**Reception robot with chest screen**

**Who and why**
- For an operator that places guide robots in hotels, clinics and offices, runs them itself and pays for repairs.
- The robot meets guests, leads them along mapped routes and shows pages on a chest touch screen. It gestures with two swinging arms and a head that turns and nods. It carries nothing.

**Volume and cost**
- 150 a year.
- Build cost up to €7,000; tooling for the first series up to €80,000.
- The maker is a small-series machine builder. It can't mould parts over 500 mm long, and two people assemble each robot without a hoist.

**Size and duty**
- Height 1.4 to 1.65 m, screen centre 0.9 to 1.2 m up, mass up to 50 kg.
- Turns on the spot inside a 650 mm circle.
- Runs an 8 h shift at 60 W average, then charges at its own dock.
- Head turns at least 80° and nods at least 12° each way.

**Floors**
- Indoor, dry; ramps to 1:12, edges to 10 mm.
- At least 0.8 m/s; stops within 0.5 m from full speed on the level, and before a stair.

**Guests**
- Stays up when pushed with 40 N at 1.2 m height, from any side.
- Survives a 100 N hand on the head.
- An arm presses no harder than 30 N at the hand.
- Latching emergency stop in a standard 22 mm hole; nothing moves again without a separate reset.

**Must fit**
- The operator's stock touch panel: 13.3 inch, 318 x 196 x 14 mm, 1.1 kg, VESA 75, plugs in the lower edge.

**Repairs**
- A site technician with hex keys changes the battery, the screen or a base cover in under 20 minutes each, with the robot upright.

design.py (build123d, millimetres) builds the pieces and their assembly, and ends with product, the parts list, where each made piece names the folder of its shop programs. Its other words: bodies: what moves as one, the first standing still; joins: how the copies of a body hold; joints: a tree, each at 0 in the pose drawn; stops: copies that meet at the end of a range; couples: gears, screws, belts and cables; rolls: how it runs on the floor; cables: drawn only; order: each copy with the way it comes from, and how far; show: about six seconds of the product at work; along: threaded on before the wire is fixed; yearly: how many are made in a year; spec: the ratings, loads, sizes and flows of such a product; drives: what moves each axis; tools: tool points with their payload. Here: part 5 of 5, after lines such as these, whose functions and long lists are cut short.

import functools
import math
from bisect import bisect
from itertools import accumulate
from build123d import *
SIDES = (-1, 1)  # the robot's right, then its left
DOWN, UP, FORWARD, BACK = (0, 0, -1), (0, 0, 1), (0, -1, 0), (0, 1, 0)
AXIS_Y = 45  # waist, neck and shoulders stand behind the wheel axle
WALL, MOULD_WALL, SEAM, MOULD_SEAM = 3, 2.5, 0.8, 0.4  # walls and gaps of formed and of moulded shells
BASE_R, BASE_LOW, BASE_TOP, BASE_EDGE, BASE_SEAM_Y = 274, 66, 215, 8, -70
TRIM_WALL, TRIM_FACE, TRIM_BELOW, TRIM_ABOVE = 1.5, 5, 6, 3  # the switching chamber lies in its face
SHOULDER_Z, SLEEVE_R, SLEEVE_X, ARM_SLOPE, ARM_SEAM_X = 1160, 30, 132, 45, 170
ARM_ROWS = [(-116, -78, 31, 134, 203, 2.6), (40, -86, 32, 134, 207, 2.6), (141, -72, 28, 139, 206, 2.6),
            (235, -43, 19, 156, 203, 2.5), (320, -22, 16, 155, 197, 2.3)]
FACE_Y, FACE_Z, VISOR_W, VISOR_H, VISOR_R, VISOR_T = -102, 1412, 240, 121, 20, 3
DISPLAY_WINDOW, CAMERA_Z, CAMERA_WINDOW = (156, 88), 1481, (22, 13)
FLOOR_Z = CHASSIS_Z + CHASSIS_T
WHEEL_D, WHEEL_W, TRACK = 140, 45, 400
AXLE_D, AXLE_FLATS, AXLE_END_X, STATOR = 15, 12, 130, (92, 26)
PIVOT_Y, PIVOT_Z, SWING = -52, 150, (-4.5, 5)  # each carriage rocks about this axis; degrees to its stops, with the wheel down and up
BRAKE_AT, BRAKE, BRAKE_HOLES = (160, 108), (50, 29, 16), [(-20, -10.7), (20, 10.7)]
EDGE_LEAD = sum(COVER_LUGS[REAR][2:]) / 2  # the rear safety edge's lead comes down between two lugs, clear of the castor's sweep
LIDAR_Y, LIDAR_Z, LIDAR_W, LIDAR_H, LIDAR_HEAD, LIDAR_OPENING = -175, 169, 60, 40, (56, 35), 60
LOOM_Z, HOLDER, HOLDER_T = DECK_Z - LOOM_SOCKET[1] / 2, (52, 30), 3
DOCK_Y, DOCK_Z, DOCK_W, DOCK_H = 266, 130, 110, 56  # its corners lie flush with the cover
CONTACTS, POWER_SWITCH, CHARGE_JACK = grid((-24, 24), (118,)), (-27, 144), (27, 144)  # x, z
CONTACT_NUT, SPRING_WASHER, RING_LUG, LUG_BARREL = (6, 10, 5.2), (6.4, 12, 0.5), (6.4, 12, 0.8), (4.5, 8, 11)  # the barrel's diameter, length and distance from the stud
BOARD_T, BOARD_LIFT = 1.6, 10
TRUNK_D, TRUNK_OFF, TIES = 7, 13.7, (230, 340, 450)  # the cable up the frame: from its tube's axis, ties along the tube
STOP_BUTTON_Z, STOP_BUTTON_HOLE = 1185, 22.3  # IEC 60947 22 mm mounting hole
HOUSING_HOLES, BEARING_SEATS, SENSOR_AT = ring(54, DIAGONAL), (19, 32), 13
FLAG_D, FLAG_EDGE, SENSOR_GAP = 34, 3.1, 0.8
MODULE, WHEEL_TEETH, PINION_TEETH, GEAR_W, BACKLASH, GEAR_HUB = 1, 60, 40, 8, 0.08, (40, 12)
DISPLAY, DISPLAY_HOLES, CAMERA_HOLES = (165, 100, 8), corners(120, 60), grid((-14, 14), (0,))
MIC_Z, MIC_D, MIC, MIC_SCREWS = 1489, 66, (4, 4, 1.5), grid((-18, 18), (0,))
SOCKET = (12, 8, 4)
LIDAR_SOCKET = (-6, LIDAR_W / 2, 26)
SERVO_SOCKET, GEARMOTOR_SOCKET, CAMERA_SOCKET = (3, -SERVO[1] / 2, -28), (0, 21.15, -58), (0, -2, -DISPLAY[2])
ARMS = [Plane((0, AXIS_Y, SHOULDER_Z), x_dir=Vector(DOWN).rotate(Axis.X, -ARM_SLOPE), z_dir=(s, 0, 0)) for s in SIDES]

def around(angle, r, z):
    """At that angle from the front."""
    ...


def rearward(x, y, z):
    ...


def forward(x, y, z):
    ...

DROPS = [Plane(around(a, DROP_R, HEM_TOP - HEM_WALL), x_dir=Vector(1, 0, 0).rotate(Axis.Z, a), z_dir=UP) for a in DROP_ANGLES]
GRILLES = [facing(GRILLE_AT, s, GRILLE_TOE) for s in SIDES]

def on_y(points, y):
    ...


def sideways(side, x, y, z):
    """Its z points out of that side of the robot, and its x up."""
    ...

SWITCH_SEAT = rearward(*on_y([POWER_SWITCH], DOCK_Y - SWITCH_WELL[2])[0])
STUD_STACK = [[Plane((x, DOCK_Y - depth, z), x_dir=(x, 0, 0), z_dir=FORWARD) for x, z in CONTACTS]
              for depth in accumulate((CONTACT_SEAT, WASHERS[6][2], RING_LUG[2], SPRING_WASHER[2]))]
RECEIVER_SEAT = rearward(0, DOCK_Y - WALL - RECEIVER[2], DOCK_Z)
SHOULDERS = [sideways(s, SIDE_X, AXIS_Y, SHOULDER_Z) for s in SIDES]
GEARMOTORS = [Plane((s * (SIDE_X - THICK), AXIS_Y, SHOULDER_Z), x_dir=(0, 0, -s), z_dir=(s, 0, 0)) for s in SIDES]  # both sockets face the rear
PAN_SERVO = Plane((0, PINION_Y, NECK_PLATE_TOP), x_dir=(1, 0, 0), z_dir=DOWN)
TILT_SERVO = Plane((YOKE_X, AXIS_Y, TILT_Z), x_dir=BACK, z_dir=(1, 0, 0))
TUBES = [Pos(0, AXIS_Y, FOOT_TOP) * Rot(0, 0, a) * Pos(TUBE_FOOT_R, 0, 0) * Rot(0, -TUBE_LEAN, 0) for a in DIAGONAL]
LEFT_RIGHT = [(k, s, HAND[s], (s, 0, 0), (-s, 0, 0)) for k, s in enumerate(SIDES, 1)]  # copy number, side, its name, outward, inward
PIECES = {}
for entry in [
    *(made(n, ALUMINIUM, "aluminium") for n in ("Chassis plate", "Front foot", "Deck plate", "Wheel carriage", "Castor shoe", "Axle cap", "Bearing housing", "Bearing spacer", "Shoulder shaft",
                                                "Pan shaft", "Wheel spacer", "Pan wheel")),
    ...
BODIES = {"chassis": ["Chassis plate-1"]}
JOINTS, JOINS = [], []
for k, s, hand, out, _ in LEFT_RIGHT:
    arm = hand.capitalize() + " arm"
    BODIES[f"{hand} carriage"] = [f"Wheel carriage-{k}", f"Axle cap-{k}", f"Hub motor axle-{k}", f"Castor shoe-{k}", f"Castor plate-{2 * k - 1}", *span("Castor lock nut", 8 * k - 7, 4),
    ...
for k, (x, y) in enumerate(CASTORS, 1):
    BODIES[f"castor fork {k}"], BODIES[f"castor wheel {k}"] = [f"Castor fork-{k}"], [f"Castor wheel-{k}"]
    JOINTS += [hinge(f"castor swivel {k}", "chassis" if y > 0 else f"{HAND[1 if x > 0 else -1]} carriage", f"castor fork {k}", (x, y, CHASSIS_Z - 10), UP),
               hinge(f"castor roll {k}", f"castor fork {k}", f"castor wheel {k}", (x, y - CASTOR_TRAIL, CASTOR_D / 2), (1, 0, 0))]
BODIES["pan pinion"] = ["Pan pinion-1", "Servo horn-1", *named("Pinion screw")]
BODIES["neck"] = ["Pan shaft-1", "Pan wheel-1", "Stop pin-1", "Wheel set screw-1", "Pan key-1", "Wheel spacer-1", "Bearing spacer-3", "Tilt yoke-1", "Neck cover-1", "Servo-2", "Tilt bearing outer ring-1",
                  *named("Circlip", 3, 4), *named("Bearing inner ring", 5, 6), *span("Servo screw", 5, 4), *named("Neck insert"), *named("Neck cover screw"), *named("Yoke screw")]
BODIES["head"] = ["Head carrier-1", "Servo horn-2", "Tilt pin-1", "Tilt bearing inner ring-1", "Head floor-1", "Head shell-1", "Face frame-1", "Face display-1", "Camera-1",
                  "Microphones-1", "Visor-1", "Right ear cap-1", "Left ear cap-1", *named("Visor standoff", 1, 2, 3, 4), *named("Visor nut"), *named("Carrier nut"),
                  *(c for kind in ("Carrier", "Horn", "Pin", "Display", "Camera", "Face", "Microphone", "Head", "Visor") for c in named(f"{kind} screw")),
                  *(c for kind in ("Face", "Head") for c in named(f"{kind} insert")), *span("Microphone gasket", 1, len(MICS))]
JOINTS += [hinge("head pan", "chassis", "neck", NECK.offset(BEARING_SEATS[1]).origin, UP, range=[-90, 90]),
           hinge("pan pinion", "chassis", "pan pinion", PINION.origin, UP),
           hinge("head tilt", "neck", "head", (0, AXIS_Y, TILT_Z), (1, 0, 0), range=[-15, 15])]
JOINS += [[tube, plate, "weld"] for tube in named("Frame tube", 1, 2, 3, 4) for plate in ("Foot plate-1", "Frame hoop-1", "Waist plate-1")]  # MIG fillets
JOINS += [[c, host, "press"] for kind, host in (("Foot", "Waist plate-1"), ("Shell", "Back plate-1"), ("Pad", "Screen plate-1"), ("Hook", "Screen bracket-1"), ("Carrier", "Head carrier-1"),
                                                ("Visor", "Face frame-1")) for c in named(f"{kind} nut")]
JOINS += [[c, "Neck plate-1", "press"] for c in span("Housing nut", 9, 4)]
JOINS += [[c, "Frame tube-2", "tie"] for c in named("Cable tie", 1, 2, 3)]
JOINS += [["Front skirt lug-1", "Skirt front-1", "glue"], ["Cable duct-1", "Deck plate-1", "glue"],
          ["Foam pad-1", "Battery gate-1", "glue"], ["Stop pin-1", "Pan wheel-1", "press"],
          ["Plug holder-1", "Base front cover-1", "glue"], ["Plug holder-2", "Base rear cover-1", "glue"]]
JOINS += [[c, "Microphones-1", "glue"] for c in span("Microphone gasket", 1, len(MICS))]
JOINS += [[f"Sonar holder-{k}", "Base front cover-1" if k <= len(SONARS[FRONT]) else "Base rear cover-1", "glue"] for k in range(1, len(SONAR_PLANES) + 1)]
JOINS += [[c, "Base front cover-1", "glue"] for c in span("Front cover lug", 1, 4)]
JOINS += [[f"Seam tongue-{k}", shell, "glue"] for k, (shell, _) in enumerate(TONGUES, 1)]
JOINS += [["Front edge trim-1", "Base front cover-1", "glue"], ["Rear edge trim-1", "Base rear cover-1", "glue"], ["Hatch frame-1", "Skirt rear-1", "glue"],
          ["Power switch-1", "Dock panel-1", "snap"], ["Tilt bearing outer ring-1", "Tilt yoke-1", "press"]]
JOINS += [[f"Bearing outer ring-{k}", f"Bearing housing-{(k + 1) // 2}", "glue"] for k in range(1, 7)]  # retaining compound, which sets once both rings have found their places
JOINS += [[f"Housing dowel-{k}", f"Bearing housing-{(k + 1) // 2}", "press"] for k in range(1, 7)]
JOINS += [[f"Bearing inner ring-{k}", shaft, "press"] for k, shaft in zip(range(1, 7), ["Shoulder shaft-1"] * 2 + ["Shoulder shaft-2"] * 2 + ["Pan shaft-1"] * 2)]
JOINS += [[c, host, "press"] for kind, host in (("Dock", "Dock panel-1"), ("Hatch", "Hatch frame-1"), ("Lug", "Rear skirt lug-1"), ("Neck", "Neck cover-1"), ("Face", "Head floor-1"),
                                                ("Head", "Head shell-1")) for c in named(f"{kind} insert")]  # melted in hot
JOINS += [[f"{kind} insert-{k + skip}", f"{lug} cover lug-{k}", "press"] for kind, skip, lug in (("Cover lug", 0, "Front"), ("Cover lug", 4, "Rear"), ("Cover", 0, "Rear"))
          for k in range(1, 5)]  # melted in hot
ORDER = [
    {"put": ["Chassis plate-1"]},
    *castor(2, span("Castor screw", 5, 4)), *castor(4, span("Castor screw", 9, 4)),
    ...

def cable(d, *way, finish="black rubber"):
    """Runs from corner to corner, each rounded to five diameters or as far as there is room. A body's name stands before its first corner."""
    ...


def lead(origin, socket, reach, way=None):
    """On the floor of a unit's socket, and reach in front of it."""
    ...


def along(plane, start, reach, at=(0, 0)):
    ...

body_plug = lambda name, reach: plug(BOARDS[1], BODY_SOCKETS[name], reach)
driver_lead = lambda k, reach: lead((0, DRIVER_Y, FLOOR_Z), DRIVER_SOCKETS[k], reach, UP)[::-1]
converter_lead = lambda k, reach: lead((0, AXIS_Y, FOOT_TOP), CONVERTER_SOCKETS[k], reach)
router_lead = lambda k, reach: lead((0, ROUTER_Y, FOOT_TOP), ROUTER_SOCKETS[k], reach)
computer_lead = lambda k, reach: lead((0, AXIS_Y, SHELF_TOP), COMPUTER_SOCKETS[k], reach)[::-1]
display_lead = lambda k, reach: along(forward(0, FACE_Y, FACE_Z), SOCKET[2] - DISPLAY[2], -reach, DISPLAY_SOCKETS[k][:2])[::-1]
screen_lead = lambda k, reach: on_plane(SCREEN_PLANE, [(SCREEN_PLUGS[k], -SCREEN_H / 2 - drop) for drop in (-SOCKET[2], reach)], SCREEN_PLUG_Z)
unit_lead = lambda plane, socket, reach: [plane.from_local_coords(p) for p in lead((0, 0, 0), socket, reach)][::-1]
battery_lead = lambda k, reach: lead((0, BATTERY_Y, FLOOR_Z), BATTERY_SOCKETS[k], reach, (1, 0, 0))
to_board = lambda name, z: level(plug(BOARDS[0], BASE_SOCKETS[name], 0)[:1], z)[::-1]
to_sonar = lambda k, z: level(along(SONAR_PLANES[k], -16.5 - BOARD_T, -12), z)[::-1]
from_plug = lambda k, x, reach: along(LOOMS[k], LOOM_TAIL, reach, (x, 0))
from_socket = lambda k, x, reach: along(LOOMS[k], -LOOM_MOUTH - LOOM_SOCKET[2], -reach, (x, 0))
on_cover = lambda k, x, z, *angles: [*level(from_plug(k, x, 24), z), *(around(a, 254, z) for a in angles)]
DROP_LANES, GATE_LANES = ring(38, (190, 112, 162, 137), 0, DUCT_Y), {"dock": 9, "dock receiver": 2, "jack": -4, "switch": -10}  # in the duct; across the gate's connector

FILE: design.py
# Rails
#   25.6 V battery, 30 A at most: male XT60 on the base board. Its own coulomb counter gives charge, current and temperature over RS485.
#     Dock contacts and jack charge it at 5 A, each through its own diode, and a 7.5 A fuse. The controller reads both inlets; 1 k on each bleeds off its diode's leakage.
#   24 V motors, 15 A fuse: relays K1 and K2 of 16 A in series. 10 A to the wheel driver (female XT60), 5 A fuse to the body board.
#     The stop button feeds both coils and the wheel driver's stop input: the driver brakes at once, and both relays drop half a second later.
#     K1 holds itself by the voltage behind its own contact, so releasing the button starts nothing. After a reset on the screen the controller precharges the rail
#     through 22 ohm, which pulls K1 in; it reads the button and the voltage behind each relay, and does not start with a welded one.
#     K2's resting contact empties the rail through 10 ohm on the chassis plate. Without the rail, springs shut both holding brakes: 71 N, enough for a slope of 1 in 6.
#   24 V logic, 5 A fuse, power switch: both boards and the converter.
#   12 V 10 A, converter: computer 1.3 A, lidar 0.2 A (through the computer's cable), router 0.5 A.
#   12 V 3 A twice on the body board: screen (which feeds the head) and home switches from the logic rail; both servos from the motor rail.
#   5 V on each board: controllers, RS485, sonars, drop sensors, safety edges, dock receiver, amplifier.
# Drivers and inputs
#   Hub motors with their encoders and brakes: wheel driver, 15 A a channel and a brake output each, one 6 mm cable each; RS485 and the stop line from the base board.
#     It allows 1 m/s ahead, 0.3 m/s back and 0.7 m/s2 to get there, and brakes with 2.2 N m a wheel at most: the tyres grip, the castors stay down, and it stands within 390 mm.
#   Shoulder motors: one A4988 each on the body board, in quarter steps, set to 1 A: 6 N m at the arm, and a pushed arm slips at 8, under the gearbox's 10.
#     Home switches on its inputs; it reads the stop line and the motor rail, and homes again after a stop.
#   Pan and tilt servos with their encoders: 12 V and RS485 from the body board; the tilt servo's lead runs through the pan shaft.
#   Five sonars, four drop sensors, two safety edges and the dock receiver: base board. Lidar: computer. Stop button: body board, then the trunk. Speakers: body board's amplifier.
#   The leads on each base cover, and those on the battery gate, end in its blind-mate plug, which finds its socket under the deck as the piece slides home.
#   Face display: USB-C from the screen through the pan shaft; camera and microphones on the display's hub. The screen reaches the computer by the router's Wi-Fi.
# Each lead ends in a keyed plug, which fits no socket that would harm it, in a ring lug or in its unit; the plugs on boards and units aren't drawn
CABLES = [
    cable(7, *battery_lead(0, 53), (128, 60, 167), *to_board("battery", 167)),
    cable(4, *battery_lead(1, 45), (120, 22, 178), *to_board("battery bus", 178)),
    cable(6, *to_board("wheels", 166)[::-1], (66, -100, 166), *driver_lead(2, 41)),
    cable(3, *to_board("wheel bus", 172)[::-1], (-40, -75, 172), (-36, -108, 172), *driver_lead(1, 47)),
    cable(4, *along(sideways(-1, BRAKE[0] / 2 - BRAKE_AT[0], BRAKE_AT[1], FLOOR_Z + BRAKE[2] / 2), 0, 30), (88, 20, 140), (62, -25, 140), *to_board("brake", 140)),
    *(cable(6, f"{hand} carriage", (s * AXLE_END_X, 0, WHEEL_D / 2), (s * 108, 0, WHEEL_D / 2), "chassis", (s * 108, 0, 186), (s * 82, -30, 186), (s * 82, -90, 186), *driver_lead(3 * k - 3, 61))
      for k, s, hand, _, _ in LEFT_RIGHT),
    *(cable(3, *along(plane, 0, 32), *[(s * 125, y, 286) for y in (-150, 150) if k < 3], *[(5, 196 + k, 286)] * (s > 0), (*lane, 286), (*lane, 200), *to_board(f"drop {k}", 200))
      for k, s, plane, lane in zip(range(1, 5), 2 * SIDES, DROPS, DROP_LANES)),
    cable(6, *from_socket(0, 0, 32), *to_board("front cover", LOOM_Z)),
    cable(3, *on_cover(0, 9, 168, -22), *to_sonar(0, 168)),
    cable(3, *on_cover(0, -9, 168), *to_sonar(1, 168)),
    cable(3, *on_cover(0, 3, 160, -22, 0, 22, 40), *to_sonar(2, 160)),
    cable(4, *on_cover(0, -3, 150, -22, 0), *(around(a, r, z) for a, r, z in ((17, 262, 150), (17, 262, 66), (12, 256, 44), (-3, 252, 44), (-8, 252, 62), (-9, BASE_R - WALL - TRIM_WALL, 64))),
          finish="#d8d8d2 plastic"),
    cable(6, *from_socket(1, 0, 70), (100, 20, 156), (10, 20, 156), *to_board("rear cover", 156)),
    cable(3, *on_cover(1, 0, 162, 152), (40, 238, 162), (-30, 240, 180), *to_sonar(3, 180)[1:]),
    cable(3, *on_cover(1, 7, 168), (118, 214, 172), *to_sonar(4, 180)[1:]),

    cable(4, *on_cover(1, -7, 150), *(around(a, r, z) for a, r, z in ((EDGE_LEAD, 258, 120), (EDGE_LEAD, 258, 64), (EDGE_LEAD - 2, BASE_R - WALL - TRIM_WALL, 64)))),
    *(cable(d, *from_socket(2, GATE_LANES[name], 45), (-90, 18, z), (-35, 12, z), *to_board(name, z))
      for name, d, z in (("dock receiver", 3, 134), ("jack", 4, 140), ("dock", 5, 146), ("switch", 4, 152))),
    *(cable(d, *start, (x, start[1].Y, z), (-92, start[1].Y, z), *from_plug(2, GATE_LANES[name] + aside, 40)[::-1]) for name, aside, d, start, x, z in (
        ("dock receiver", 0, 3, along(RECEIVER_SEAT, -6 - BOARD_T, -19), -35, 167),
        ("jack", 0, 4, along(rearward(*on_y([CHARGE_JACK], DOCK_Y)[0]), -13, -27), -10, 165),
        ("switch", 0, 4, along(SWITCH_SEAT, -17.1, -15), -45, 160),
        *(("dock", s * 1.3, 2.5, along(plane, LUG_BARREL[1], 16, (LUG_BARREL[2], 0)), -35, 160 + s * 2) for s, plane in zip(SIDES, STUD_STACK[1])))),
    cable(4, *to_board("converter", 166)[::-1], (12, -50, 166), (12, 0, 194), (12, 174, 194), *converter_lead(0, 92)[::-1]),
    cable(4, *to_board("computer", 162)[::-1], (3, -45, 162), (3, -10, 194), (3, 160, 194), *computer_lead(0, 59)),
    cable(5, *lead((0, LIDAR_Y, LIDAR_Z), LIDAR_SOCKET, 40), (-12, 158, 195), (-12, 158, 280), *computer_lead(1, 45)),
    cable(4, *converter_lead(1, 45), *computer_lead(2, 26)),
    cable(4, converter_lead(2, 0)[0], router_lead(0, 0)[0]),
    cable(5, *router_lead(1, 32), *computer_lead(3, 34)),
    cable(TRUNK_D, *to_board("body", 202)[::-1], (-6, 176, 202), (-6, 176, 300), *((TUBES[1] * Pos(-TRUNK_OFF, 0, s)).position for s in (170, 500)),
          (-10, 90, 800), (-10, 90, 850), (0, 143, 905), *body_plug("base", 33.4)[::-1]),  # trunk
    cable(4, *screen_lead(1, 38), (4, -186, 922), (6, -166, 958), (22, -140, 972), (22, -134, 1010), (22, -60, 1010), (34, 60, 912), (34, 134, 912), *body_plug("screen", 26)[::-1]),
    cable(4, *screen_lead(0, 36), (-28, -186, 922), (-22, -166, 958), (-22, -140, 972), (-22, -134, 1010), (-22, -60, 1010), (-1, -5, 1090), (-1, -5, 1196), (-1, 42, 1196), (-1, 42, 1260),
          "neck", (-1, 42, 1371), (-1, 14, 1371), "head", (0, -4, 1408), *display_lead(0, 30)),
    cable(3, *body_plug("tilt", 22), (-16, 130, 1150), (-16, 100, 1192), (3, 48, 1192), (3, 48, 1260), "neck", *unit_lead(TILT_SERVO, SERVO_SOCKET, 36)),
    cable(3, *body_plug("pan", 22), (16, 130, 1130), (18, 132, 1165), (14, 130, 1230), *unit_lead(PAN_SERVO, SERVO_SOCKET, 18)),
    cable(4, *body_plug("stop", 26), (0, 134, 1120), (0, 124, 1150), (0, 124, STOP_BUTTON_Z - 10)),
    *(lead_ for k, s, hand, _, _ in LEFT_RIGHT for lead_ in (
        cable(4, *body_plug(f"{hand} motor", 26), (s * 40, 134, 1130), *unit_lead(GEARMOTORS[k - 1], GEARMOTOR_SOCKET, 40)),
        cable(3, *body_plug(f"{hand} home", 20), (s * 62, 128, 1130), (s * 96, 106, 1222), *[SHOULDERS[k - 1].from_local_coords((r, 0, SENSOR_AT)) for r in (66, FLAG_D / 2 + SENSOR_GAP + 30)]),
        cable(3, *body_plug(f"{hand} speaker", 26), (s * 54, 134, 1090), (s * 50, 104, 1136), (s * 50, 15, 1130), *along(GRILLES[k - 1], -32, -20)[::-1]))),
    cable(3, "head", *along(forward(0, FACE_Y, CAMERA_Z), SOCKET[2] - DISPLAY[2], -28, CAMERA_SOCKET[:2]), *display_lead(1, 28)),
    cable(3, "head", *along(Plane((0, AXIS_Y, MIC_Z)), -4 - BOARD_T, -24), (-20, -30, 1455), *display_lead(2, 34)),
]


product = {
    "name": "Reception robot with chest screen",
    "yearly": 150,
    "pieces": PIECES,
    "bodies": BODIES,
    "joins": JOINS,
    "joints": JOINTS,
    "stops": [{"joint": f"{hand} {joint}", "at": at, "between": pair} for k, _, hand, _, _ in LEFT_RIGHT
              for joint, at, pair in (*(("suspension", end, [f"Wheel carriage-{k}", "Chassis plate-1"]) for end in SWING),
                                      ("shoulder", 0, [f"Home collar-{k}", f"Shoulder stop screw-{k}"]))],
    "couples": [{"follows": "pan pinion", "drive": "head pan", "ratio": -WHEEL_TEETH / PINION_TEETH, "between": ["Pan pinion-1", "Pan wheel-1"]}],
    "drives": [
        *({"joint": f"{hand} wheel", "by": [f"Hub motor axle-{k}", f"Hub motor wheel-{k}"], "rated": 3.5, "peak": 10, "speed": 820, "brake": True} for k, _, hand, _, _ in LEFT_RIGHT),
        *({"joint": f"{hand} shoulder", "by": [f"Shoulder motor-{k}", f"Shoulder motor shaft-{k}"], "rated": 4, "peak": 6, "speed": 60} for k, _, hand, _, _ in LEFT_RIGHT),
        {"joint": "head pan", "by": ["Servo-1", "Servo horn-1"], "rated": 1.7, "peak": 5.5, "speed": 60},
        {"joint": "head tilt", "by": ["Servo-2", "Servo horn-2"], "rated": 1.2, "peak": 3.9, "speed": 45},
    ],
    "tools": [{"on": f"{hand.capitalize()} arm outer-1", "at": list(ARMS[k - 1].from_local_coords((ARM_ROWS[-1][0], 0, ARM_SEAM_X))), "payload_kg": 0}
              for k, _, hand, _, _ in LEFT_RIGHT],  # the hands carry nothing
    "rolls": {"along": list(FORWARD), "wheels": [*([f"{hand} wheel", f"Hub motor wheel-{k}"] for k, _, hand, _, _ in LEFT_RIGHT),
                                                 *([f"castor roll {k}", f"Castor wheel-{k}"] for k in range(1, 5))]},
    "cables": CABLES,
    "order": ORDER,
    "show": [{"move": {"roll": 500, "left shoulder": 45, "right shoulder": 20, **{f"castor swivel {k}": 180 for k in range(1, 5)}}, "seconds": 1.5},
             {"move": {"head pan": -55, "left shoulder": 15, "right shoulder": 70}, "seconds": 1},
             {"move": {"head pan": 0, "head tilt": 14, "left shoulder": 45, "right shoulder": 45}, "seconds": 1},
             {"move": {"head pan": 55, "head tilt": -10, "left shoulder": 70, "right shoulder": 10}, "seconds": 1},
             {"move": {"roll": 900, "head pan": 0, "head tilt": 0, "left shoulder": 0, "right shoulder": 0}, "seconds": 1.5}],
    "spec": {"size": [None, None, 1500], "grams": 42000, "volts": 24, "watts": 60, "run_hours": 8},
}
